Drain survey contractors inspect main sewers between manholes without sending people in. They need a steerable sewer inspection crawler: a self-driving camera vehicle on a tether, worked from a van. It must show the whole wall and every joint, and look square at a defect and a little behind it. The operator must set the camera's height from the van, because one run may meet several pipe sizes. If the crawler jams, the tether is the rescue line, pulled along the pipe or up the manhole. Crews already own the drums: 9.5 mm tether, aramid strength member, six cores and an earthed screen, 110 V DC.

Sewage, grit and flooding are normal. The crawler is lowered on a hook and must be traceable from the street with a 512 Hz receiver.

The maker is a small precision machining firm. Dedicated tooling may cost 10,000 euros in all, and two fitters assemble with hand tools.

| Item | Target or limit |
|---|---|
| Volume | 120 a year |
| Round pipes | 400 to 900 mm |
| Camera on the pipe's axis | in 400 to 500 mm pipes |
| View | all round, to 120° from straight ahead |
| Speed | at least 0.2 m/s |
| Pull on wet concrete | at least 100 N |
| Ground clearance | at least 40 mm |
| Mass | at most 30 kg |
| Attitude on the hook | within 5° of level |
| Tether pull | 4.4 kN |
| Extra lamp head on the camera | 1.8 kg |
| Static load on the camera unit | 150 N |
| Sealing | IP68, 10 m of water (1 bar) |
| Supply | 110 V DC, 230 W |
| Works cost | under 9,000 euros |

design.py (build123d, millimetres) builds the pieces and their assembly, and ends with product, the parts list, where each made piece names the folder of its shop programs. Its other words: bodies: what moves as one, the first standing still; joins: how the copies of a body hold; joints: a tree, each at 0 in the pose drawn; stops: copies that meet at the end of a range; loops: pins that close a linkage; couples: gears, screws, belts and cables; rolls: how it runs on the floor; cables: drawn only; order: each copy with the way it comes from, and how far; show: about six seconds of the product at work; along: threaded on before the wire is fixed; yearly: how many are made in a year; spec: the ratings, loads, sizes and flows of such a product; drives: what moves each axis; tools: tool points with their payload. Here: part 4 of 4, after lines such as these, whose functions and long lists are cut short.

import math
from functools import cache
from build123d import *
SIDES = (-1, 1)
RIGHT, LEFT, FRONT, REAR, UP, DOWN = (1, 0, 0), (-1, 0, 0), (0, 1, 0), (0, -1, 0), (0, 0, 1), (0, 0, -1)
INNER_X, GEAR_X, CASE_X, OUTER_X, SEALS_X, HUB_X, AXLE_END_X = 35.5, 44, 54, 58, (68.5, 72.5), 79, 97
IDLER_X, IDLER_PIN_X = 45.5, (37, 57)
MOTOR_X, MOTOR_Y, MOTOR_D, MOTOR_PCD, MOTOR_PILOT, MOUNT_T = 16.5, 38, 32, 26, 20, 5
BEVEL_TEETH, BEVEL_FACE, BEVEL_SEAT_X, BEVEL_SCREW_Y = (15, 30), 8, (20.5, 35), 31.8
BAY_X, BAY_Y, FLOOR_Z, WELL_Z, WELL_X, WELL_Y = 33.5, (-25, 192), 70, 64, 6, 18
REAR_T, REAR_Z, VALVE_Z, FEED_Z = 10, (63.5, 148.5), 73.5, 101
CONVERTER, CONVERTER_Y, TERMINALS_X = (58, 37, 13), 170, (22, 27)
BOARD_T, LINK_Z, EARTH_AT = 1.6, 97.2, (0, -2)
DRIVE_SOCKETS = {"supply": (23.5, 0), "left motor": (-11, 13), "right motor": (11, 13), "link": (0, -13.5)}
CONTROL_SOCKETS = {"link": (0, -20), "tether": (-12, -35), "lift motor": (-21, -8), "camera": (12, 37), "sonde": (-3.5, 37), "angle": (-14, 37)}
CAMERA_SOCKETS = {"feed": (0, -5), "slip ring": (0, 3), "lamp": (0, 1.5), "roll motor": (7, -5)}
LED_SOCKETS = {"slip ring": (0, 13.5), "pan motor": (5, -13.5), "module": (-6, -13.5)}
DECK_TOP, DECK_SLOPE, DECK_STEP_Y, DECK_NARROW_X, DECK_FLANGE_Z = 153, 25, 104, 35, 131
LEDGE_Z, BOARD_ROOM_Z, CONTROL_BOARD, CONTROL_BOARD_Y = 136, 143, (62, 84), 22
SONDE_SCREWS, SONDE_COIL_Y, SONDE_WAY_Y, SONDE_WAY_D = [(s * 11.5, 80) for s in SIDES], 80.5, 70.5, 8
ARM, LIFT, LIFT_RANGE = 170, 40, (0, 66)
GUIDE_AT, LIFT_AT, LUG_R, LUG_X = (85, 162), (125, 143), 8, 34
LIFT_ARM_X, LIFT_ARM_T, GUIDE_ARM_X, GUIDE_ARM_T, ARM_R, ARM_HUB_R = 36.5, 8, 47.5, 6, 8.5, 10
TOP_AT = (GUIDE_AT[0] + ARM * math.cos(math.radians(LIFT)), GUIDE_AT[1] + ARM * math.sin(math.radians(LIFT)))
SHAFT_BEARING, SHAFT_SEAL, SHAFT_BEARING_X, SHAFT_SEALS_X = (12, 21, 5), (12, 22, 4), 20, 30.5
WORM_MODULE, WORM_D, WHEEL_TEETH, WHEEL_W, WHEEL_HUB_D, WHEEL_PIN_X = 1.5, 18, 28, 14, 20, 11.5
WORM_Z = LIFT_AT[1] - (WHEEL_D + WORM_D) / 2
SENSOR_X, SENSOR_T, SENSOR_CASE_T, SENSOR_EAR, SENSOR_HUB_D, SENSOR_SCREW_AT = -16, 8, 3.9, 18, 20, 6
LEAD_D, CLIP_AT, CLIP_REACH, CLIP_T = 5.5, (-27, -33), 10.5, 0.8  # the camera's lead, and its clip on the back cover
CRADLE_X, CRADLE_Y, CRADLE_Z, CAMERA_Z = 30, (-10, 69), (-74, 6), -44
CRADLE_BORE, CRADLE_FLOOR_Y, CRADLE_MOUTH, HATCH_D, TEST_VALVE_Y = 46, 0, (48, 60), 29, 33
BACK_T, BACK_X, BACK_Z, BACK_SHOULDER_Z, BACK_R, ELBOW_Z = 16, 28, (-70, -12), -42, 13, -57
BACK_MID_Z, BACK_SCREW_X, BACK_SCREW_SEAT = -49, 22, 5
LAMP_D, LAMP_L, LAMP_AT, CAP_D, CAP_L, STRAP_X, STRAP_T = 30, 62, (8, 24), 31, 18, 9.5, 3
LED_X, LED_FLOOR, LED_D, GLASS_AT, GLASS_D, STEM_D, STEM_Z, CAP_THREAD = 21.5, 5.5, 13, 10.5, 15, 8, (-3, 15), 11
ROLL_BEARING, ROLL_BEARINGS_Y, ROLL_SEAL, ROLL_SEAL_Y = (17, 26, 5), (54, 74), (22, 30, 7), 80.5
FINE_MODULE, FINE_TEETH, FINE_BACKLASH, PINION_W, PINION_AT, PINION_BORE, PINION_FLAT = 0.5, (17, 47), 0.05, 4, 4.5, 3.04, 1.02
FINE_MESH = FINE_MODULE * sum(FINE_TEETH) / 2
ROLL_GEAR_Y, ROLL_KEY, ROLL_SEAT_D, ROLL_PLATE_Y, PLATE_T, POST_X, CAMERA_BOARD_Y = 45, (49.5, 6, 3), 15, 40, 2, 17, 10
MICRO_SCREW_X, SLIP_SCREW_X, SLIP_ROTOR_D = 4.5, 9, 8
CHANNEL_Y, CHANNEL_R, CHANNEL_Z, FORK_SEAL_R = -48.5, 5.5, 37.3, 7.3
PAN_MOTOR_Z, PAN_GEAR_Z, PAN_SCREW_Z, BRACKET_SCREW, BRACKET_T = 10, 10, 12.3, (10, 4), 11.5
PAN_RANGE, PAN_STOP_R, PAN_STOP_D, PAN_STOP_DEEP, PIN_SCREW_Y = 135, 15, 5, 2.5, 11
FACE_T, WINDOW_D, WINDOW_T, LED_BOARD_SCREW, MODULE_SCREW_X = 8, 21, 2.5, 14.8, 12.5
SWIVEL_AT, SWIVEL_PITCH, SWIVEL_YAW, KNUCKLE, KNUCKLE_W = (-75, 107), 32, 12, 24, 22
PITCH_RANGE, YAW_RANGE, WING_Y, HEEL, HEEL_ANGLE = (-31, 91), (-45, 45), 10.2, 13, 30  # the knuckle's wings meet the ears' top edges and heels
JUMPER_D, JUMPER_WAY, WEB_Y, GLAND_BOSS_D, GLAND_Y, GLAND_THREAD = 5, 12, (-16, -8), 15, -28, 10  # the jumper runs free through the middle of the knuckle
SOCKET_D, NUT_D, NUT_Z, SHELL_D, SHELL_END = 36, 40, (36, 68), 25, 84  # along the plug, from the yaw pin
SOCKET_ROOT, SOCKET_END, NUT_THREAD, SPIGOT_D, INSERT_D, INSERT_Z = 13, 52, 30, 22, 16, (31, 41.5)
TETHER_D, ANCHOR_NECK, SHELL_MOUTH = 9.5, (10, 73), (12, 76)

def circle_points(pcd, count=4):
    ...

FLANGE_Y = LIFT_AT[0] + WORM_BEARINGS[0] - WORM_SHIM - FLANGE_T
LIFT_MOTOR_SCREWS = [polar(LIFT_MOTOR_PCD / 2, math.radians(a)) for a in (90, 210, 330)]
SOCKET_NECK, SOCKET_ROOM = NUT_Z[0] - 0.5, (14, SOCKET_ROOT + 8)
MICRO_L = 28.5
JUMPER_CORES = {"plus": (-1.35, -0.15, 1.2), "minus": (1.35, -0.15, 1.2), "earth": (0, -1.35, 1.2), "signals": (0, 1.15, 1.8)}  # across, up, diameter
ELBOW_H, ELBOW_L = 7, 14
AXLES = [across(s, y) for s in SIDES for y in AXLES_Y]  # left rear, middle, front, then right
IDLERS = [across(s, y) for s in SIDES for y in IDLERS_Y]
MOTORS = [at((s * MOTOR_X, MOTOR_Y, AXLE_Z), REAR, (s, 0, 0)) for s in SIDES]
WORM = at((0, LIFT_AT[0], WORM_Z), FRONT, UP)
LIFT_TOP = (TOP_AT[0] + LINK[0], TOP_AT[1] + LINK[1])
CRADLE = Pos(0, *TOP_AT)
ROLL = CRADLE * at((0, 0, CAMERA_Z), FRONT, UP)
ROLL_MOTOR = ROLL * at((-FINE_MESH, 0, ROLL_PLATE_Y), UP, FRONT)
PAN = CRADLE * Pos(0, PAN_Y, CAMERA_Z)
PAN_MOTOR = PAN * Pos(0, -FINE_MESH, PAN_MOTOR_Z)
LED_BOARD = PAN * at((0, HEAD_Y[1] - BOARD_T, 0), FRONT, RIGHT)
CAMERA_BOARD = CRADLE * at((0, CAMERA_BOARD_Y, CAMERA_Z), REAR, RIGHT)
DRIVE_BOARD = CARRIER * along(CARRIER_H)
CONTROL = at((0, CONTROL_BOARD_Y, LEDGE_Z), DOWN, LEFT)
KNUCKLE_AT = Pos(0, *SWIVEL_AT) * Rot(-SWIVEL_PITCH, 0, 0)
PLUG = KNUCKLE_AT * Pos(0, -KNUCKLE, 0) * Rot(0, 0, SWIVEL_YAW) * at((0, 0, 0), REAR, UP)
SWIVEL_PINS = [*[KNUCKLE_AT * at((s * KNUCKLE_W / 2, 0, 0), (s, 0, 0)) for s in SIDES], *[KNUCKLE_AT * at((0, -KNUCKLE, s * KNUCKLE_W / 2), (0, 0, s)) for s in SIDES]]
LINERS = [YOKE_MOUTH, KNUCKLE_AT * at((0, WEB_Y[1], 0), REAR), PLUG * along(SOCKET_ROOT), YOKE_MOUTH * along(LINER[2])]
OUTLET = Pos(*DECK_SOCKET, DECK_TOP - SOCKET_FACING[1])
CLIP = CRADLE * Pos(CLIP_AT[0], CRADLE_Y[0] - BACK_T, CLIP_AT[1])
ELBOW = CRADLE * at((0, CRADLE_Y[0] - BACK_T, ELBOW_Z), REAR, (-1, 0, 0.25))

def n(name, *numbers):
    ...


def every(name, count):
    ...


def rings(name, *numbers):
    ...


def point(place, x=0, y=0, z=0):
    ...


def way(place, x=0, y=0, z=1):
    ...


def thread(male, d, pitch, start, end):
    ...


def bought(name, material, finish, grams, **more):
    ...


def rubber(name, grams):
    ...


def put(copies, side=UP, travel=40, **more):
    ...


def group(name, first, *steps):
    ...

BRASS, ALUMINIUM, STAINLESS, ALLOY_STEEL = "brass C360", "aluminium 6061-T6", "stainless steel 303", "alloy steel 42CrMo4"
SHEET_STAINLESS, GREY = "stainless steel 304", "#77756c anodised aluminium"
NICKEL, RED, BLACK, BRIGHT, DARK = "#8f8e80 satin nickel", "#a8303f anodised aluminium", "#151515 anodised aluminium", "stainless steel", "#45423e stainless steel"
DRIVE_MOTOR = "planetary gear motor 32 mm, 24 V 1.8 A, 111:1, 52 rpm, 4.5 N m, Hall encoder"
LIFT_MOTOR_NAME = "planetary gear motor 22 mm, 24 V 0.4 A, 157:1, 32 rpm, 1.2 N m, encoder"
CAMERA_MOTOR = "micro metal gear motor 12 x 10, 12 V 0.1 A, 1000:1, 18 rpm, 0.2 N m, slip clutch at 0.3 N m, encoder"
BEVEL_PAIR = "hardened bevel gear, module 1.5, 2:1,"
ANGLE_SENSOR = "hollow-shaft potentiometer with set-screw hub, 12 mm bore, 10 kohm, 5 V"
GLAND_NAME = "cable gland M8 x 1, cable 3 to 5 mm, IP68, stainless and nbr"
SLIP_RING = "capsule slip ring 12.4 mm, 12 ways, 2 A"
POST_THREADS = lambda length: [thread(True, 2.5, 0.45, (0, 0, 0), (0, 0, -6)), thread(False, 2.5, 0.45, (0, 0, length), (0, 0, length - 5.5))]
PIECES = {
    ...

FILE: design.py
    **{name: bought(f"male-female hexagon standoff M2.5 x {length} + 6, 5 across flats, brass", "brass", "brass", 0.18 * length, threads=POST_THREADS(length))
       for name, length in (("Plate standoff", 12), ("Board standoff", 30))},
    "Drive motor": bought(DRIVE_MOTOR, "steel", "blackened steel", 450, threads=[thread(False, 3, 0.5, (*p, 0), (*p, -6)) for p in circle_points(MOTOR_PCD)]),
    "Drive motor shaft": bought(DRIVE_MOTOR, "steel", "steel", 9),
    "Lift motor": bought(LIFT_MOTOR_NAME, "steel", "blackened steel", 140, threads=[thread(False, 2, 0.4, (v, u, 0), (v, u, -4.5)) for u, v in LIFT_MOTOR_SCREWS]),
    "Lift motor shaft": bought(LIFT_MOTOR_NAME, "steel", "steel", 4),
    "Camera motor": bought(CAMERA_MOTOR, "steel", "zinc steel", 11, threads=[thread(False, 1.6, 0.35, (s * MICRO_SCREW_X, 0, 0), (s * MICRO_SCREW_X, 0, -2.6)) for s in SIDES]),
    "Camera motor shaft": bought(CAMERA_MOTOR, "steel", "steel", 0.7),
    "Bevel wheel": bought(f"{BEVEL_PAIR} 30 teeth, bore 15 with keyway", "case-hardening steel 16MnCr5", "steel", 68),
    "Bevel pinion": bought(f"{BEVEL_PAIR} 15 teeth, bore 8, hub 17 k5", "case-hardening steel 16MnCr5", "steel", 30, threads=[thread(False, 4, 0.7, (-8.5, 0, BEVEL_SCREW_Y), (-3.5, 0, BEVEL_SCREW_Y))]),
    "Converter": bought("isolated DC converter on a quarter-brick baseplate, with terminals, 110 V in, 24 V 12.5 A 300 W out", "aluminium", "black plastic", 90),
    "Earth lug": bought("crimp ring terminal M3, tinned copper", "copper", "tin", 0.5),
    "Earth washer": bought("spring lock washer M3, DIN 127 B, 3.1 x 6.2 x 0.8", "zinc steel", "zinc steel", 0.11),
    "Sonde coil": bought("sonde coil on a ferrite rod, 512 Hz, 12 V 0.5 W", "ferrite and copper", "copper", 5),
    "Angle sensor": bought(ANGLE_SENSOR, "PBT-GF30", "blue plastic", 4),
    "Angle sensor rotor": bought(ANGLE_SENSOR, ALUMINIUM, "aluminium", 3, threads=[thread(False, 2.5, 0.45, (SENSOR_HUB_D / 2, 0, SENSOR_SCREW_AT), (SHAFT_BEARING[0] / 2, 0, SENSOR_SCREW_AT))]),
    "Deck socket": bought("sealed bulkhead socket M10 x 1, 8 pins, 30 V 3 A, IP68", SHEET_STAINLESS, BRIGHT, 11, threads=[thread(True, 10, 1, (0, 0, 0), (0, 0, -9))]),
    "Deck plug": bought("sealed push-pull cable plug, 8 pins, 30 V 3 A, IP68", "aluminium", "#d8707a anodised aluminium", 4),
    "Camera plug": bought("sealed right-angle bulkhead plug M10 x 1, 8 pins, 30 V 3 A, IP68", "PA6", "black plastic", 9, threads=[thread(True, 10, 1, (0, 0, 0), (0, 0, -7))]),
    "Valve": bought("pressure test valve M6 with cap, stainless", SHEET_STAINLESS, BRIGHT, 8, threads=[thread(True, 6, 1, (0, 0, 0), (0, 0, -7))]),
    "Jumper gland": bought(GLAND_NAME, SHEET_STAINLESS, DARK, 4, threads=[thread(True, 8, 1, (0, 0, 0), (0, 0, -GLAND_THREAD))]),
    "Gland insert": rubber(GLAND_NAME, 0.3),
    "Jumper bush": bought("cable bush 11 x 12 x 8, nylon", "pa66", "black plastic", 0.16),
    "Anchor potting": bought("epoxy socketing resin, poured", "epoxy", "black plastic", 3),
    **{name: bought("polyurethane potting compound", "polyurethane", "black plastic", grams) for name, grams in (("Socket potting", 2), ("Stem potting", 0.2))},
    "Socket insert": bought("keyed connector insert, 6 pins and a leading earth that is tied to the shell, 250 V 5 A", "PBT-GF30", "black plastic", 4),
    "Plug insert": bought("keyed connector insert, 6 sockets and a leading earth that is tied to the shell, 250 V 5 A, with 120 ohm terminator", "PBT-GF30", "black plastic", 4),
    "Tether sleeve": bought("bend relief sleeve for 9.5 mm cable", "rubber CR", "black rubber", 2),
    "Slip ring": bought(SLIP_RING, "ABS", "black plastic", 6), "Slip ring rotor": bought(SLIP_RING, "ABS", "black plastic", 2),
    "Lamp LED": bought("LED module 12.5 mm with optic and driver, 12 V 4 W, 500 lm", "aluminium", "white plastic", 1),
    "Lamp glass": bought("toughened glass disc 15 x 2.5", "glass", "clear", 1.1), "Window": bought("sapphire window 21 x 2.5", "glass", "clear", 3.4),
    "Port glass": bought("toughened glass disc 9 x 2", "glass", "clear", 0.3), "Light pipe": bought("flat-headed light pipe 5 x 4.4, head 6.8, acrylic", "acrylic", "clear", 0.11),
    "Camera module": bought("colour camera module 19 x 19 with M12 autofocus lens and automatic exposure, 12 V 1 W", "ABS", "black plastic", 12,
                            threads=[thread(False, 2, 0.4, (s * MODULE_SCREW_X, 0, 0), (s * MODULE_SCREW_X, 0, -5.5)) for s in SIDES]),
}

SIDE_NAMES = ("left", "right")
AXLE_NAMES = [f"{side} {place} axle" for side in SIDE_NAMES for place in ("rear", "middle", "front")]
IDLER_NAMES = [f"{side} {place} idler" for side in SIDE_NAMES for place in ("rear", "front")]
SHAFTS = ["Drive axle-1", "Axle-1", "Axle-2", "Drive axle-2", "Axle-3", "Axle-4"]
HUBS = ["Red spacer-1", "Small hub-1", "Silver spacer-1", "Silver spacer-2", "Small hub-2", "Red spacer-2"]
WHEEL_NUMBER = {0: 1, 2: 2, 3: 3, 5: 4}
BACKWARD = LEFT  # wheels turn about -x as the crawler drives forward
bodies, joins, joints, couples, order = {"chassis": n("Body")}, [], [], [], [{"put": n("Body")}, put(every("Deck dowel", 2)), put(every("Mount dowel", 2), UP, 70)]
wheel_steps = []


def join(how, *pairs):
    joins.extend([a, b, how] for a, b in pairs)


def hinge(name, on, at, axis, moves=None, **more):
    joints.append({"name": name, "type": "hinge", "on": on, "moves": moves or name, "at": list(at), "axis": list(axis), **more})


for i, (s, side) in enumerate(zip(SIDES, SIDE_NAMES)):
    out, inward, j, cover, own = (s, 0, 0), (-s, 0, 0), i + 1, f"Side cover-{i + 1}", range(3 * i + 1, 3 * i + 4)
    order.append(put(n("Idler pin", 2 * j - 1, 2 * j), out))
    for c in own:
        k, name, shaft = c - 1, AXLE_NAMES[c - 1], SHAFTS[c - 1]
        bodies[name] = [shaft, HUBS[k], *n("Axle gear", c), *n("Gear key", c), *n("Hub key", c), *n("Axle bearing inner ring", c), *n("Wheel bearing inner ring", c)]
        hinge(name, "chassis", point(AXLES[k], z=OUTER_X), BACKWARD)
        join("press", *[(f"{kind} bearing inner ring-{c}", shaft) for kind in ("Axle", "Wheel")], *[(f"Axle seal-{b}", cover) for b in (c, c + 6)])
        keys = n("Gear key", c) + (n("Bevel key", j) if k % 3 == 0 else [])
        order += [group(name, [shaft], put(rings("Axle bearing", c), inward), put(keys, FRONT, 20), put(n("Axle gear", c), out, 60), put(rings("Wheel bearing", c), out, 60)),
                  put([f"@{name}"], out, 60)]
        wheel_steps += [put(n("Hub key", c), FRONT, 8)]
        if k in WHEEL_NUMBER:
            w = WHEEL_NUMBER[k]
            screws = n("Rim screw", *range(4 * w - 3, 4 * w + 1))
            bodies[name] += [*n("Rim", w), *n("Tyre", w), *screws, *n("Wheel washer", w), *n("Wheel lock washer", w), *n("Wheel bolt", w)]
            join("overmould", (f"Tyre-{w}", f"Rim-{w}"))
            wheel_steps += [group(f"wheel {w}", n("Rim", w), put(n("Tyre", w), out, 60), put([HUBS[k]], inward), put(screws, out, 60)), put([f"@wheel {w}"], out, 60),
                            put(n("Wheel washer", w), out, 60), put(n("Wheel lock washer", w), out, 60), put(n("Wheel bolt", w), out, 80)]
        else:
            bodies[name] += [*n("Small tyre", j), *n("Small wheel washer", j), *n("Small wheel lock washer", j), *n("Small wheel bolt", j)]
            join("overmould", (f"Small tyre-{j}", HUBS[k]))
            wheel_steps = [wheel_steps.pop(), group(f"small wheel {j}", [HUBS[k]], put(n("Small tyre", j), out)), put([f"@small wheel {j}"], out, 60),
                           put(n("Small wheel washer", j), out), put(n("Small wheel lock washer", j), out), put(n("Small wheel bolt", j), out), *wheel_steps]
    for c in (2 * j - 1, 2 * j):
        name, before = IDLER_NAMES[c - 1], c + i
        bodies[name] = n("Idler gear", c) + n("Idler bearing outer ring", c)
        hinge(name, "chassis", point(IDLERS[c - 1], z=IDLER_X + 4), BACKWARD)
        join("press", (f"Idler pin-{c}", "Body-1"), (f"Idler bearing inner ring-{c}", f"Idler pin-{c}"), (f"Idler bearing outer ring-{c}", f"Idler gear-{c}"))
        couples += [{"follows": name, "drive": AXLE_NAMES[before - 1], "ratio": -1, "between": [f"Idler gear-{c}", f"Axle gear-{before}"]},
                    {"follows": AXLE_NAMES[before], "drive": name, "ratio": -1, "between": [f"Axle gear-{before + 1}", f"Idler gear-{c}"]}]
        order += [group(name, n("Idler gear", c), put(rings("Idler bearing", c), out)), put([f"@{name}"], out, 60)]
    bodies[AXLE_NAMES[3 * i]] += n("Bevel wheel", j) + n("Bevel key", j) + n("Bevel circlip", j)
    bodies[f"{side} motor"] = n("Drive motor shaft", j) + n("Bevel pinion", j) + n("Pinion set screw", j) + n("Pinion bearing inner ring", j)
    hinge(f"{side} motor", "chassis", point(MOTORS[i]), FRONT)
    couples.append({"follows": f"{side} motor", "drive": AXLE_NAMES[3 * i], "ratio": s * BEVEL_TEETH[1] / BEVEL_TEETH[0], "between": [f"Bevel pinion-{j}", f"Bevel wheel-{j}"]})
    order += [{"put": n("Bevel wheel", j), "path": [[-s * 17.5, 0, 0], [0, 0, 90]]}, {"put": n("Bevel circlip", j), "path": [[-s * 6, 0, 0], [0, 0, 70]]},
              group(f"{side} cover", [cover], put(n("Axle seal", *[c + 6 for c in own]), inward), put(n("Axle seal", *own), inward), put(n("Side cover seal", j), inward, 10)),
              put([f"@{side} cover"], out, 60), put(n("Side cover screw", *range(12 * i + 1, 12 * i + 13)), out)]
    bodies[f"{side} guide arm"] = n("Guide arm", j) + n("Guide arm bush", j, j + 2)
    hinge(f"{side} guide arm", "chassis", (s * GUIDE_ARM_X, *GUIDE_AT), RIGHT)
    join("press", *[(f"Guide arm bush-{b}", f"Guide arm-{j}") for b in (j, j + 2)], (f"Lift arm bush-{j}", f"Lift arm-{j}"), (f"Deck dowel-{j}", "Body-1"),
         (f"Pinion bearing inner ring-{j}", f"Bevel pinion-{j}"),
         (f"Shaft bearing inner ring-{j}", "Cross shaft-1"), *[(f"Shaft seal-{b}", "Deck-1") for b in (j, j + 2)], *[(f"Swivel bush-{b}", "Knuckle-1") for b in (j, j + 2)],
         (f"Roll bearing outer ring-{j}", "Camera housing-1"), (f"Pan bush-{j}", "Head-1"), (f"Pan seal-{j}", "Head-1"))
    join("glue", (f"Lamp LED-{j}", "Lamp body-1"), (f"Lamp glass-{j}", "Lamp body-1"), (f"Camera pinion-{j}", f"Camera motor shaft-{j}"),
         (f"Bevel pinion-{j}", f"Drive motor shaft-{j}"))  # retainer carries the stall torque, beside the set screw

join("press", ("Worm wheel pin-1", "Worm wheel-1"), *[(f"Worm {end} bearing inner ring-1", "Worm-1") for end in ("rear", "front")],
     ("Roll seal-1", "Camera housing-1"), ("Roll spindle-1", "Fork-1"), ("Trunnion-1", "Fork-1"),
     *zip(every("Jumper bush", 4), ("Yoke-1", "Knuckle-1", "Socket-1", "Yoke-1")))
join("press", ("Deck plug-1", "Deck socket-1"))  # a push-pull latch holds it
join("glue", ("Sonde coil-1", "Sonde housing-1"), ("Lamp stem-1", "Lamp body-1"), ("Drive dog-1", "Slip ring rotor-1"), ("Socket insert-1", "Socket-1"), ("Plug insert-1", "Plug shell-1"),
     ("Tether sleeve-1", "Plug shell-1"), ("Anchor potting-1", "Plug shell-1"), ("Socket potting-1", "Socket-1"), ("Stem potting-1", "Lamp stem-1"), ("Heat pad-1", "Board carrier-1"),
     *[(glass, "Face plate-1") for glass in every("Port glass", 4)])
# Every screw but the wheel bolts and the earth screw, which have lock washers, is set with medium thread locker, and so are the lamp caps, swivel pins and fittings; it is listed as no join

ones = lambda *names: [f"{name}-1" for name in names]
twos = lambda *names: [copy for name in names for copy in every(name, 2)]
fours = lambda *names: [copy for name in names for copy in every(name, 4)]
bodies |= {
    "lift arms": ones("Cross shaft", "Worm wheel", "Worm wheel pin", "Angle sensor rotor", "Angle sensor set screw") + twos("Shaft bearing inner ring", "Shaft circlip", "Seal guard", "Lift arm", "Lift arm washer", "Lift arm screw", "Lift arm bush"),
    "worm": ones("Worm", "Worm rear bearing inner ring", "Worm front bearing inner ring", "Lift motor shaft"),
    "cradle": ones("Cradle", "Back cover", "Back cover seal", "Camera plug", "Camera plug seal", "Skid", "Lamp foot", "Lamp body", "Lamp stem", "Lamp stem seal", "Stem potting", "Camera housing", "Camera housing seal", "Roll seal",
                   "Roll plate", "Slip ring", "Camera motor", "Camera board", "Lead clip", "Lead clip screw") + n("Valve", 2) + n("Valve seal", 2) + n("Pivot washer", 1, 3, 4, 6)
    + twos("Lift pivot", "Lift pivot screw", "Top pivot", "Top pivot screw", "Back cover screw", "Skid screw", "Lamp foot screw", "Lamp strap", "Lamp cap", "Lamp cap seal", "Lamp LED", "Lamp glass",
           "Roll bearing outer ring", "Plate standoff", "Board standoff", "Slip ring screw", "Camera motor screw", "Camera board screw", "Camera housing screw") + fours("Strap screw"),
    "roll motor": ones("Camera motor shaft", "Camera pinion"),
    "fork": ones("Fork", "Roll spindle", "Roll spindle seal", "Pan pin set screw", "Pan stop", "Roll gear", "Roll key", "Roll circlip", "Slip ring rotor", "Drive dog", "Fork cover", "Fork cover seal",
                 "Trunnion", "Trunnion seal", "Pan pin", "Pan gear", "Pan gear set screw") + twos("Roll bearing inner ring") + fours("Fork cover screw", "Buffer"),
    "head": ones("Head", "Pan bracket", "Face plate", "Face plate seal", "Window seal", "Window", "Window clamp", "LED board", "Camera module") + n("Camera motor", 2) + n("Camera motor screw", 3, 4)
    + twos("Pan bush", "Pan seal", "Thrust washer", "Pan bracket screw", "Camera module screw") + fours("Face screw", "LED board screw", "Light pipe", "Port glass"),
    "pan motor": n("Camera motor shaft", 2) + n("Camera pinion", 2),
    "knuckle": n("Knuckle") + fours("Swivel bush") + n("Jumper bush", 2),
    "plug": ones("Socket", "Socket potting", "Socket insert", "Plug shell", "Plug insert", "Plug seal", "Nut ring", "Coupling nut", "Tether seal", "Tether sleeve", "Anchor potting") + n("Swivel pin", 3, 4) + n("Jumper bush", 3),
}
PITCH_ENDS, YAW_ENDS = [angle - SWIVEL_PITCH for angle in PITCH_RANGE], [angle - SWIVEL_YAW for angle in YAW_RANGE]
LIFT_ENDS = [angle - LIFT for angle in LIFT_RANGE]
FINE_RATIO = FINE_TEETH[1] / FINE_TEETH[0]
hinge("elevator", "chassis", (0, *LIFT_AT), RIGHT, "lift arms", range=LIFT_ENDS)
hinge("worm", "chassis", point(WORM), FRONT)
hinge("cradle", "lift arms", (0, *LIFT_TOP), RIGHT)
hinge("camera roll", "cradle", point(ROLL, z=ROLL_BEARINGS_Y[1]), FRONT, "fork")
hinge("roll motor", "cradle", point(ROLL_MOTOR), FRONT)
hinge("camera pan", "fork", point(PAN), UP, "head", range=[-PAN_RANGE, PAN_RANGE])
hinge("pan motor", "head", point(PAN_MOTOR), UP)
hinge("tether pitch", "chassis", (0, *SWIVEL_AT), LEFT, "knuckle", range=PITCH_ENDS, slack=True)  # a shackle: it swings freely both ways, and the tether's pull sets it
hinge("tether yaw", "knuckle", point(PLUG), way(KNUCKLE_AT), "plug", range=YAW_ENDS, slack=True)
couples += [{"follows": "worm", "drive": "elevator", "ratio": -WHEEL_TEETH, "between": ones("Worm", "Worm wheel")},
            {"follows": "roll motor", "drive": "camera roll", "ratio": -FINE_RATIO, "between": ones("Camera pinion", "Roll gear")},
            {"follows": "pan motor", "drive": "camera pan", "ratio": FINE_RATIO, "between": ["Camera pinion-2", "Pan gear-1"]}]

both_sides = lambda copies_of, travel=40: [put(copies_of(j), (s, 0, 0), travel) for j, s in zip((1, 2), SIDES)]
from_sides = lambda *names: [step for name in names for step in both_sides(lambda j: n(name, j))]
motor_unit = lambda name, j=1: n(name, j) + n(f"{name} shaft", j)
sealed = lambda name, side, *copies: group(name.lower(), ones(*copies), put(n(f"{name} seal"), against(side)))
valve = lambda k, side: (group(f"valve {k}", n("Valve", k), put(n("Valve seal", k), against(side))), put([f"@valve {k}"], side))
swivel = lambda name, *numbers: [put(n(name, k), way(SWIVEL_PINS[k - 1])) for k in numbers]
bushed_arm = lambda name, j, *bushes: (group(f"{name.lower()} {j}", n(name, j), put(n(f"{name} bush", *bushes), (-SIDES[j - 1], 0, 0))), put([f"@{name.lower()} {j}"], (SIDES[j - 1], 0, 0)))
liner = lambda k: put(n("Jumper bush", k), way(LINERS[k - 1], z=-1))
PLUG_WAY = way(PLUG)
against = lambda v: [-c for c in v]
order += [
    group("motors", n("Motor mount"), *[put(motor_unit("Drive motor", j), FRONT) for j in (1, 2)], put(every("Drive motor screw", 8), REAR),
          *[step for j in (1, 2) for step in (group(f"pinion {j}", n("Bevel pinion", j), put(rings("Pinion bearing", j), FRONT)), put([f"@pinion {j}"], REAR))], *from_sides("Pinion set screw")),
    {"put": ["@motors"], "path": [[0, 10, 0], [0, 0, 90]]}, put(twos("Mount screw", "Mount end screw"), UP, 70),
    group("rear", n("Rear cover"), put(n("Rear cover seal"), FRONT), *valve(1, REAR)), put(["@rear"], REAR), put(every("Rear cover screw", 6), REAR),
    group("yoke", n("Yoke"), liner(4), liner(1), sealed("Gland", FRONT, "Jumper gland", "Gland insert"), put(["@gland"], FRONT)), put(n("Yoke seal"), REAR), put(["@yoke"], REAR), put(fours("Yoke screw"), REAR),
    group("swivel", n("Socket"), liner(3), put(n("Socket insert"), PLUG_WAY), {"put": n("Socket potting"), "in_place": "poured"},
          group("knuckle", n("Knuckle"), liner(2), *swivel("Swivel bush", 1, 2, 3, 4)), put(["@knuckle"], against(PLUG_WAY)), *swivel("Swivel pin", 3, 4)),
    put(["@swivel"], way(KNUCKLE_AT, 0, -1, 0)), *swivel("Swivel pin", 1, 2),  # the gland's cap is then tightened, and the jumper wired, in the open bay
    *[put(copies, UP, 80) for copies in (n("Earth lug"), n("Earth washer"), n("Earth screw"), n("Gear guard"), twos("Guard screw"), n("Converter"), n("Board carrier"), n("Heat pad"),
                                         n("Drive board"), fours("Drive board screw"))],
    group("deck", n("Deck"), put(ones("Angle sensor", "Angle sensor rotor"), DOWN), put(n("Worm wheel"), DOWN, 50), put(n("Cross shaft"), RIGHT, 100), put(n("Worm wheel pin"), DOWN),
          put(ones("Angle sensor screw", "Angle sensor set screw"), DOWN), *both_sides(lambda j: rings("Shaft bearing", j)), *from_sides("Shaft circlip", "Shaft seal"), *both_sides(lambda j: n("Shaft seal", j + 2)),
          group("worm drive", n("Worm block"),
                group("worm shaft", n("Worm"), put(rings("Worm rear bearing"), REAR), put(rings("Worm front bearing"), FRONT)), put(["@worm shaft"], REAR, 60), put(n("Worm shim"), REAR),
                group("lift motor", n("Motor flange"), put(motor_unit("Lift motor"), REAR), put(every("Lift motor screw", 3), FRONT)), put(["@lift motor"], REAR),
                put(twos("Motor flange screw"), REAR, 15)),
          put(n("Control board"), DOWN), put(fours("Control board screw"), DOWN), put(["@worm drive"], DOWN), put(fours("Worm block screw"), DOWN), sealed("Deck socket", UP, "Deck socket"), put(["@deck socket"]),
          group("sonde", n("Sonde housing"), put(n("Sonde coil"), DOWN), put(n("Sonde seal"), DOWN)), put(["@sonde"]), put(twos("Sonde screw"))),
    put(n("Deck seal")), put(["@deck"], UP, 60), put(fours("Deck screw")),
    group("camera unit", n("Cradle"), *valve(2, DOWN), put(n("Skid"), DOWN), put(twos("Skid screw"), DOWN),
          group("lamp", n("Lamp body"), put(twos("Lamp LED"), FRONT), put(twos("Lamp glass"), FRONT), put(n("Lamp stem"), DOWN), {"put": n("Stem potting"), "in_place": "poured"},
                put(n("Lamp foot"), DOWN), *from_sides("Lamp strap"), *both_sides(lambda j: n("Strap screw", 2 * j - 1, 2 * j)), put(n("Lamp stem seal"), DOWN)),
          put(["@lamp"]), put(twos("Lamp foot screw")), *from_sides("Lamp cap seal", "Lamp cap"),
          group("camera", n("Camera housing"), put(rings("Roll bearing", 1), REAR), put(rings("Roll bearing", 2), FRONT), put(n("Roll seal"), FRONT), put(n("Camera housing seal"), REAR),
                group("fork", n("Fork"), sealed("Roll spindle", REAR, "Roll spindle"), put(["@roll spindle"], REAR)), put(["@fork"], FRONT, 60),
                put(n("Roll key")), put(n("Roll gear"), REAR), put(n("Roll circlip"), REAR), put(twos("Plate standoff"), REAR),
                group("roll drive", n("Roll plate"), put(motor_unit("Camera motor"), REAR), put(twos("Camera motor screw"), FRONT), put(n("Camera pinion"), FRONT),
                      put(ones("Slip ring", "Slip ring rotor"), REAR), put(twos("Slip ring screw"), REAR), put(n("Drive dog"), FRONT)), put(["@roll drive"], REAR),
                put(twos("Board standoff"), REAR), put(n("Camera board"), REAR), put(twos("Camera board screw"), REAR),
                group("head", n("Head"), *[put(copies, side) for j, side in ((1, DOWN), (2, UP)) for copies in (n("Pan bush", j), n("Pan seal", j), n("Thrust washer", j))],
                      group("pan drive", n("Pan bracket"), put(motor_unit("Camera motor", 2), DOWN), put(n("Camera motor screw", 3, 4)), put(n("Camera pinion", 2))),
                      put(["@pan drive"], FRONT, 60), put(twos("Pan bracket screw"), FRONT, 70)),
                put(["@head"], FRONT, 70), put(n("Pan pin"), DOWN), put(n("Pan pin set screw"), FRONT), put(n("Pan stop"), DOWN),
                put(n("Pan gear"), FRONT, 50), sealed("Trunnion", UP, "Trunnion"), put(["@trunnion"]), put(n("Pan gear set screw"), FRONT),  # the slip ring's crimped leads are threaded through, and then clicked into their plug
                put(n("Fork cover seal")), put(n("Fork cover")), put(fours("Fork cover screw")), put(fours("Buffer"), FRONT),
                group("face", n("Face plate"), put(fours("Light pipe"), FRONT), put(fours("Port glass"), FRONT),
                      group("imager", n("LED board"), put(n("Camera module"), REAR), put(twos("Camera module screw"), FRONT)),
                      put(["@imager"], REAR), put(fours("LED board screw"), REAR), put(n("Face plate seal"), REAR)),
                put(["@face"], FRONT), put(n("Window seal"), FRONT), put(n("Window"), FRONT), put(n("Window clamp"), FRONT), put(fours("Face screw"), FRONT)),
          put(["@camera"], FRONT, 90), put(n("Camera housing screw", 1), DOWN), put(n("Camera housing screw", 2)),
          group("back", n("Back cover"), put(n("Back cover seal"), FRONT), sealed("Camera plug", REAR, "Camera plug"), put(["@camera plug"], REAR)),
          put(["@back"], REAR), put(twos("Back cover screw"), REAR), put(n("Lead clip"), REAR), put(n("Lead clip screw"), REAR), *from_sides("Lift pivot", "Top pivot")),

    *from_sides("Seal guard", "Base pivot"),
    *bushed_arm("Lift arm", 1, 1), put(["@camera unit"], RIGHT, 120), *bushed_arm("Lift arm", 2, 2),
    *from_sides("Lift arm washer", "Lift arm screw"), *both_sides(lambda j: n("Pivot washer", 3 * j - 2)), *from_sides("Lift pivot screw"),
    *from_sides("Lifting grip"), *both_sides(lambda j: n("Grip screw", 3 * j - 2, 3 * j - 1, 3 * j)),
    *bushed_arm("Guide arm", 1, 1, 3), *bushed_arm("Guide arm", 2, 2, 4),
    *both_sides(lambda j: n("Pivot washer", 3 * j - 1, 3 * j)), *both_sides(lambda j: n("Base pivot screw", j) + n("Top pivot screw", j), 60),
    put(n("Deck plug")), *wheel_steps,
    group("tether plug", n("Plug shell"), {"put": n("Anchor potting"), "in_place": "poured"}, put(n("Plug insert"), against(PLUG_WAY)), put(n("Plug seal"), against(PLUG_WAY)),
          put(n("Nut ring"), PLUG_WAY), put(n("Tether seal"), PLUG_WAY), put(n("Tether sleeve"), PLUG_WAY)),
    put(["@tether plug"], PLUG_WAY), put(n("Coupling nut"), PLUG_WAY, 80),
]


def run(body, place, *stations):
    """Stations of a cable on one body, each a point and a heading in the frame of place."""
    return [[body, point(place, *spot), way(place, *Vector(heading).normalized())] for spot, heading in stations]


def cable(d, colour, *runs):
    return {"d": d, "finish": f"{colour} rubber", "through": [station for part in runs for station in part]}


def twin(d, apart, *runs):
    beside = lambda s: [[body, [round(p + s * a * d * 0.55, 3) for p, a in zip(spot, apart)], heading] for part in runs for body, spot, heading in part]
    return [cable(d, colour, beside(s)) for s, colour in zip(SIDES, ("red", "black"))]


def inside(*stations):
    return run("chassis", Pos(), *stations)


def through_swivel(x, z, start, end):
    """From the socket through knuckle and yoke to the gland, which lies under the pitch axis so that the jumper's way keeps nearly its length as the plug rises."""
    return [*run("plug", PLUG, ((z, -x, start), DOWN), ((z, -x, SOCKET_ROOM[1]), DOWN)), *run("knuckle", KNUCKLE_AT, ((x, sum(WEB_Y) / 2, z - 1.4), FRONT)),
            *inside(((x, GLAND_Y - GLAND_THREAD, FEED_Z + z), FRONT), ((x, end, FEED_Z + z), FRONT))]


def jumper(core, colour, *runs):
    x, z, d = JUMPER_CORES[core]
    return cable(d, colour, through_swivel(x, z, INSERT_Z[0], GLAND_Y + 11), *runs)


def socket_on(board, sockets, name, heading, z=BOARD_T, shift=(0, 0)):
    return run(*board, ((sockets[name][0] + shift[0], sockets[name][1] + shift[1], z), heading))


def lamp_core(s, t, colour):
    """From the LED on side s, down the stem, to pin t of the lamp's socket."""
    (y, z), near, low = LAMP_AT, s * 0.45, CRADLE_FLOOR_Y + 3
    return cable(0.8, colour, run("cradle", CRADLE, ((s * (LED_X - 4), y + LED_FLOOR, z + t * 0.45), (-0.15 * s, -1, 0)), ((s * 11, y + t * 0.45, z), (-s, 0, 0)), ((s * 4.5, y + t * 0.45, z - 1), (-s, 0, -0.2)),
                                  ((near, y + t * 0.45, STEM_Z[1] + 2), DOWN), ((near, y + t * 0.45, STEM_Z[0] - 1), DOWN), ((near, y - 1 + t * 0.45, CAMERA_Z + 24), DOWN),
                                  ((t * 0.5, low + near, CAMERA_Z + 10), (0, -0.3, -1))), on_camera("lamp", DOWN, shift=(t * 0.5, near - 1.3)))


on_drive = lambda *where, **more: socket_on(("chassis", DRIVE_BOARD), DRIVE_SOCKETS, *where, **more)
on_control = lambda *where, **more: socket_on(("chassis", CONTROL), CONTROL_SOCKETS, *where, **more)
on_camera = lambda *where, **more: socket_on(("cradle", CAMERA_BOARD), CAMERA_SOCKETS, *where, **more)
on_led = lambda *where, **more: socket_on(("head", LED_BOARD), LED_SOCKETS, *where, **more)
TERMINAL_Y, TERMINAL_Z = CONVERTER_Y - CONVERTER[1] / 2 - 2, FLOOR_Z + 10.5
TETHER_BEND, TETHER_WAY = (58, -400, 266), (0.17, -0.9, 0.41)

# Rails
#   110 V, 2.5 A   direct current from the surface unit, which has the fuse, the earth-fault trip, the stop button and the video receiver; tether and jumper -> converter.
#                  The stop button cuts this rail.
#   earth          the tether's screen -> the plug's and the socket's shells, and jumper -> the lug on the body's floor; the pairs' drain wire ties the boards' 0 V to it
#   24 V, 12.5 A   converter -> drive board (5 A fuse for each motor, 2 A fuse for the link) -> link -> control board; 8.3 A at most, with the lamps on.
#                  A crawler that is towed feeds this rail: over 28 V the controller brakes the motors on their drivers, and a suppressor takes the spikes.
#   12 V, 2 A      regulator on the control board -> sonde, and camera lead -> camera board -> slip ring -> LED board
#   3.3 V, 1 A     regulator on the control board -> controller, sensors and encoders; the camera board and the LED board have their own
# Loads and sensors
#   drive motors   1.8 A, 3.6 A peak, held to 3.2 A while lift, roll or pan runs; a DRV8874 each on the drive board; six-core leads, with the encoders, which the link carries on to the controller
#   lift motor     0.4 A, 0.8 A peak; DRV8871 on the control board; six-core lead with the encoder; the worm holds the load, so there is no brake
#   roll and pan   0.1 A, 0.3 A peak; a DRV8871 each on the camera board; six-core leads with the encoders, the pan motor's by way of slip ring and LED board
#   camera home    pan against its stop; roll by the accelerometer on the LED board, whose output crosses the slip ring to the camera board
#   lamps          bar 0.7 A, head 0.3 A; a MOSFET each on the camera board
#   sonde          40 mA at 512 Hz; MOSFET on the control board
#   angle sensor   analogue input of the controller, three-core lead; the tilt sensor is on the control board, and a pressure sensor on it and on the camera board
#   CAN and video  two pairs: tether -> jumper -> control board -> camera lead -> camera board; video on through the slip ring to the camera module.
#                  The bus ends in 120 ohm in the surface unit and in the tether's plug, and has a suppressor at its socket on the control board and on the camera board.
ARCH = run("left guide arm", Pos(0, *GUIDE_AT) * Rot(LIFT, 0, 0), ((-30, 80, 56), (0, 1, 0.2)))
cables = [
    cable(11, "black", run("plug", PLUG, ((0, 0, SHELL_END + 22), UP)), run("plug", Pos(), (TETHER_BEND, TETHER_WAY))),  # the tether's wear sleeve
    cable(TETHER_D, "#c8361c", run("plug", PLUG, ((0, 0, ANCHOR_NECK[1]), UP), ((0, 0, SHELL_END + 22), UP)), run("plug", Pos(), (TETHER_BEND, TETHER_WAY), ((136, -800, 447), TETHER_WAY))),
    cable(JUMPER_D, "black", run("plug", PLUG, ((0, 0, SOCKET_END), UP), ((0, 0, ANCHOR_NECK[1]), UP))),  # its cores, inside the splayed aramid
    cable(JUMPER_D, "black", through_swivel(0, 0, INSERT_Z[0] - 4, GLAND_Y + 10)),  # the jumper's sheath, round its four leads
    *[jumper(core, colour, inside(((s - 7, -5, 108), (-0.6, 1, 0.15)), ((s - 17, 18, 109), (-0.15, 1, 0.05)), ((s - 21, 42, 110), (-0.3, 1, -0.1)), ((s - 29.8, 80, 103), FRONT), ((s - 29.8, 136, 103), FRONT),
                                  ((-x, TERMINAL_Y, 88), DOWN), ((-x, TERMINAL_Y, TERMINAL_Z), DOWN)))  # each in a glass-fibre sleeve
      for s, x, core, colour in zip(SIDES, TERMINALS_X[::-1], ("plus", "minus"), ("brown", "black"))],
    jumper("earth", "green and yellow", inside(((0, -12, 94), DOWN), ((0, -19, 78), DOWN), ((0, EARTH_AT[1] - 11, FLOOR_Z + 1.7), FRONT))),
    jumper("signals", "black", inside(((3, -7, 108), (0.6, 1, 0.4)), ((10, 8, 110), FRONT), ((16, 14, 112), RIGHT), ((22, 7, 117), REAR), ((14, -8, 118), (-0.5, -1, 0.2))),
           on_control("tether", DOWN, 9), on_control("tether", DOWN)),  # two pairs and a drain wire in a sheath of their own, with a loop that lets the deck be lifted
    *[cable(1.8, colour, inside(((x, TERMINAL_Y, TERMINAL_Z), UP), ((x, TERMINAL_Y, 95), UP), ((x, 161, 118 + 2 * s), FRONT)), on_drive("supply", DOWN, 18, (0, 2 * s)), on_drive("supply", DOWN, shift=(0, 2 * s)))
      for s, x, colour in zip(SIDES, TERMINALS_X, ("red", "black"))],
    *[core for s, side in zip(SIDES, SIDE_NAMES) for core in twin(2, RIGHT, inside(((s * MOTOR_X, MOTOR_Y + 100, 98), FRONT), ((s * 14, 161, 113), (0, 0.15, 1)), ((s * 12.5 + 0.7, 171.5, 125), FRONT)),
                                                                  *[on_drive(f"{side} motor", DOWN, z, (1.5, -2)) for z in (21, BOARD_T)])],
    cable(4, "grey", on_drive("link", REAR, BOARD_T + 2.2), inside(((0, 142, LINK_Z), REAR), ((0, 24, LINK_Z), REAR)), on_control("link", DOWN, 17), on_control("link", DOWN)),
    *twin(1.5, RIGHT, inside(((6.5, FLANGE_Y - 71, WORM_Z + 2), (0.3, -1, 0))), on_control("lift motor", DOWN, 8), on_control("lift motor", DOWN)),
    *twin(1.2, UP, inside(((SENSOR_X + SENSOR_CASE_T / 2, LIFT_AT[0] - 6.5, LIFT_AT[1] - 9), (0, -1, -0.5)), ((-6, 92, 130), (0.6, -1, 0)), ((14, 68, 132), REAR)), on_control("angle", REAR, BOARD_T + 0.8)),
    *twin(0.6, RIGHT, inside(((0, SONDE_COIL_Y - 8, DECK_TOP + 4), REAR), ((0, SONDE_COIL_Y - 11, DECK_TOP + 1), DOWN), ((0, SONDE_COIL_Y - 11, LEDGE_Z + 1), DOWN)),
          on_control("sonde", REAR, BOARD_T + 1.5, (0, 2))),
    *twin(1.6, RIGHT, run("chassis", OUTLET, ((0, 0, -9), DOWN)), inside(((-19, 72, 130), (0.65, -0.75, -0.1))), on_control("camera", (-0.2, -1, 0), BOARD_T + 2.2)),
    # between plug and clip the camera's lead stands as an arch, 200 long, inboard of the arms at every height
    cable(LEAD_D, "black", run("chassis", OUTLET, ((0, 0, 14), UP)), ARCH, run("cradle", CLIP, *[((0, -LEAD_D / 2 - CLIP_T, z), DOWN) for z in (3, -3)]), run("cradle", ELBOW, ((ELBOW_L, 0, ELBOW_H), LEFT))),
    *twin(1.6, RIGHT, run("cradle", CRADLE, ((0, CRADLE_Y[0] - BACK_T + 7, ELBOW_Z), FRONT), ((0, CRADLE_Y[0] - 3, BACK_MID_Z), UP), ((0, CRADLE_Y[0] + 3, BACK_MID_Z + 6), FRONT)),
          on_camera("feed", DOWN)),  # with a loop that lets the back cover stand off
    *[lamp_core(s, t, colour) for s in SIDES for t, colour in zip(SIDES, ("red", "black"))],
    *twin(1, (0.6, 0, 0.8), run("cradle", ROLL_MOTOR, ((6, 0, 2 - MICRO_L), RIGHT)), run("cradle", ROLL, ((-13, 12, 19), (0.5, 0, 1)), ((-8.5, 10, 23.5), (1, -0.5, 0))),
          on_camera("roll motor", UP, -8), on_camera("roll motor", UP, 0)),
    *twin(1.3, RIGHT, run("cradle", ROLL, ((3, 0, ROLL_PLATE_Y - 20), DOWN)), on_camera("slip ring", UP, 0)),
    *twin(1.3, RIGHT, run("fork", ROLL, ((0, 0, ROLL_PLATE_Y + 10), UP)),
          run("fork", PAN, ((0, CHANNEL_Y - 6, 0), FRONT), ((0, CHANNEL_Y - 0.5, 5.5), UP), ((0, CHANNEL_Y - 0.5, CHANNEL_Z - 3.8), UP), ((0, CHANNEL_Y + 5, CHANNEL_Z + 1.7), FRONT),
              ((0, -5, CHANNEL_Z + 1.9), FRONT), ((0, 0.3, CHANNEL_Z - 3.6), DOWN), ((0, 0, PAN_GEAR_Z), DOWN)),
          run("head", PAN, ((0, 0, -6), DOWN), ((0, 7.5, -LED_SOCKETS["slip ring"][1]), FRONT)), on_led("slip ring", UP, 0)),
    *twin(1, (0.8, 0, -0.6), run("head", PAN, ((6, -FINE_MESH + 3, -16.5), RIGHT), ((13, -6, -10), (0, 0.5, 1)), ((12.5, 3, 8), (0, 0.7, 1)), ((7, 12, 13), (-0.6, 1, 0.1))), on_led("pan motor", UP, 0)),
    *twin(0.8, (0.6, 0.8, 0), run("head", PAN, ((-9.5, 8, 3), LEFT), ((-14, 8, 8), UP), ((-10, 10, 13), (1, 0.6, 0.2)), ((-6, 16, 13.5), FRONT)), on_led("module", UP, 0)),
]

product = {
    "name": "Sewer inspection crawler",
    "yearly": 120,
    "pieces": PIECES,
    "bodies": bodies,
    "joins": joins,
    "joints": joints,
    "stops": [{"joint": joint, "at": end, "between": ones(*pair)} for joint, ends, pair in (
        ("tether pitch", PITCH_ENDS, ("Knuckle", "Yoke")), ("tether yaw", YAW_ENDS, ("Knuckle", "Socket")), ("camera pan", (-PAN_RANGE, PAN_RANGE), ("Head", "Pan stop")),
        ("elevator", LIFT_ENDS, ("Lift arm", "Deck"))) for end in ends],
    "loops": [{"between": [f"{side} guide arm", "cradle"], "at": [s * GUIDE_ARM_X, *TOP_AT], "axis": RIGHT} for s, side in zip(SIDES, SIDE_NAMES)],
    "couples": couples,
    "rolls": {"along": FRONT, "wheels": [[AXLE_NAMES[k], f"Tyre-{w}"] for k, w in WHEEL_NUMBER.items()]},
    "drives": [
        *[{"joint": AXLE_NAMES[3 * i], "by": motor_unit("Drive motor", i + 1), "rated": 8, "peak": 16, "speed": 156} for i in (0, 1)],  # 4.5 N m x 2 x 0.9; 0.24 m/s
        {"joint": "elevator", "by": motor_unit("Lift motor"), "rated": 12, "peak": 20, "speed": 6.8, "brake": True},  # 1.2 N m x 28 x 0.36; no brake, but the worm locks itself
        {"joint": "camera roll", "by": motor_unit("Camera motor"), "rated": 0.5, "peak": 0.8, "speed": 39},  # 0.2 N m x 47 / 17 x 0.9
        {"joint": "camera pan", "by": motor_unit("Camera motor", 2), "rated": 0.5, "peak": 0.8, "speed": 39},
    ],
    "tools": [{"on": "Cradle-1", "at": point(CRADLE, 0, 40, CRADLE_Z[1]), "payload_kg": 1.8}],  # an auxiliary lamp head, on top of the camera
    "cables": cables,
    "order": order,
    "show": [
        {"move": {"elevator": -LIFT}, "seconds": 1.2},
        {"light": True, "seconds": 0.3},
        {"move": {"roll": 400, "elevator": LIFT_ENDS[1] - 1}, "seconds": 2},
        {"move": {"camera pan": 100, "tether yaw": -25, "tether pitch": -15}, "seconds": 0.8},
        {"move": {"camera roll": 360}, "seconds": 1.6},
        {"move": {"camera pan": 0, "elevator": 0, "roll": 0, "tether yaw": 0, "tether pitch": 0}, "seconds": 1.4},
    ],
    "spec": {"grams": 24000, "volts": 110, "watts": 230, "ip": 68,
             "loads": [{"on": "Plug shell-1", "newtons": 4400, "way": PLUG_WAY}, {"on": "Cradle-1", "newtons": 150, "way": DOWN}, {"in": "Body-1", "bar": 1}]},
}
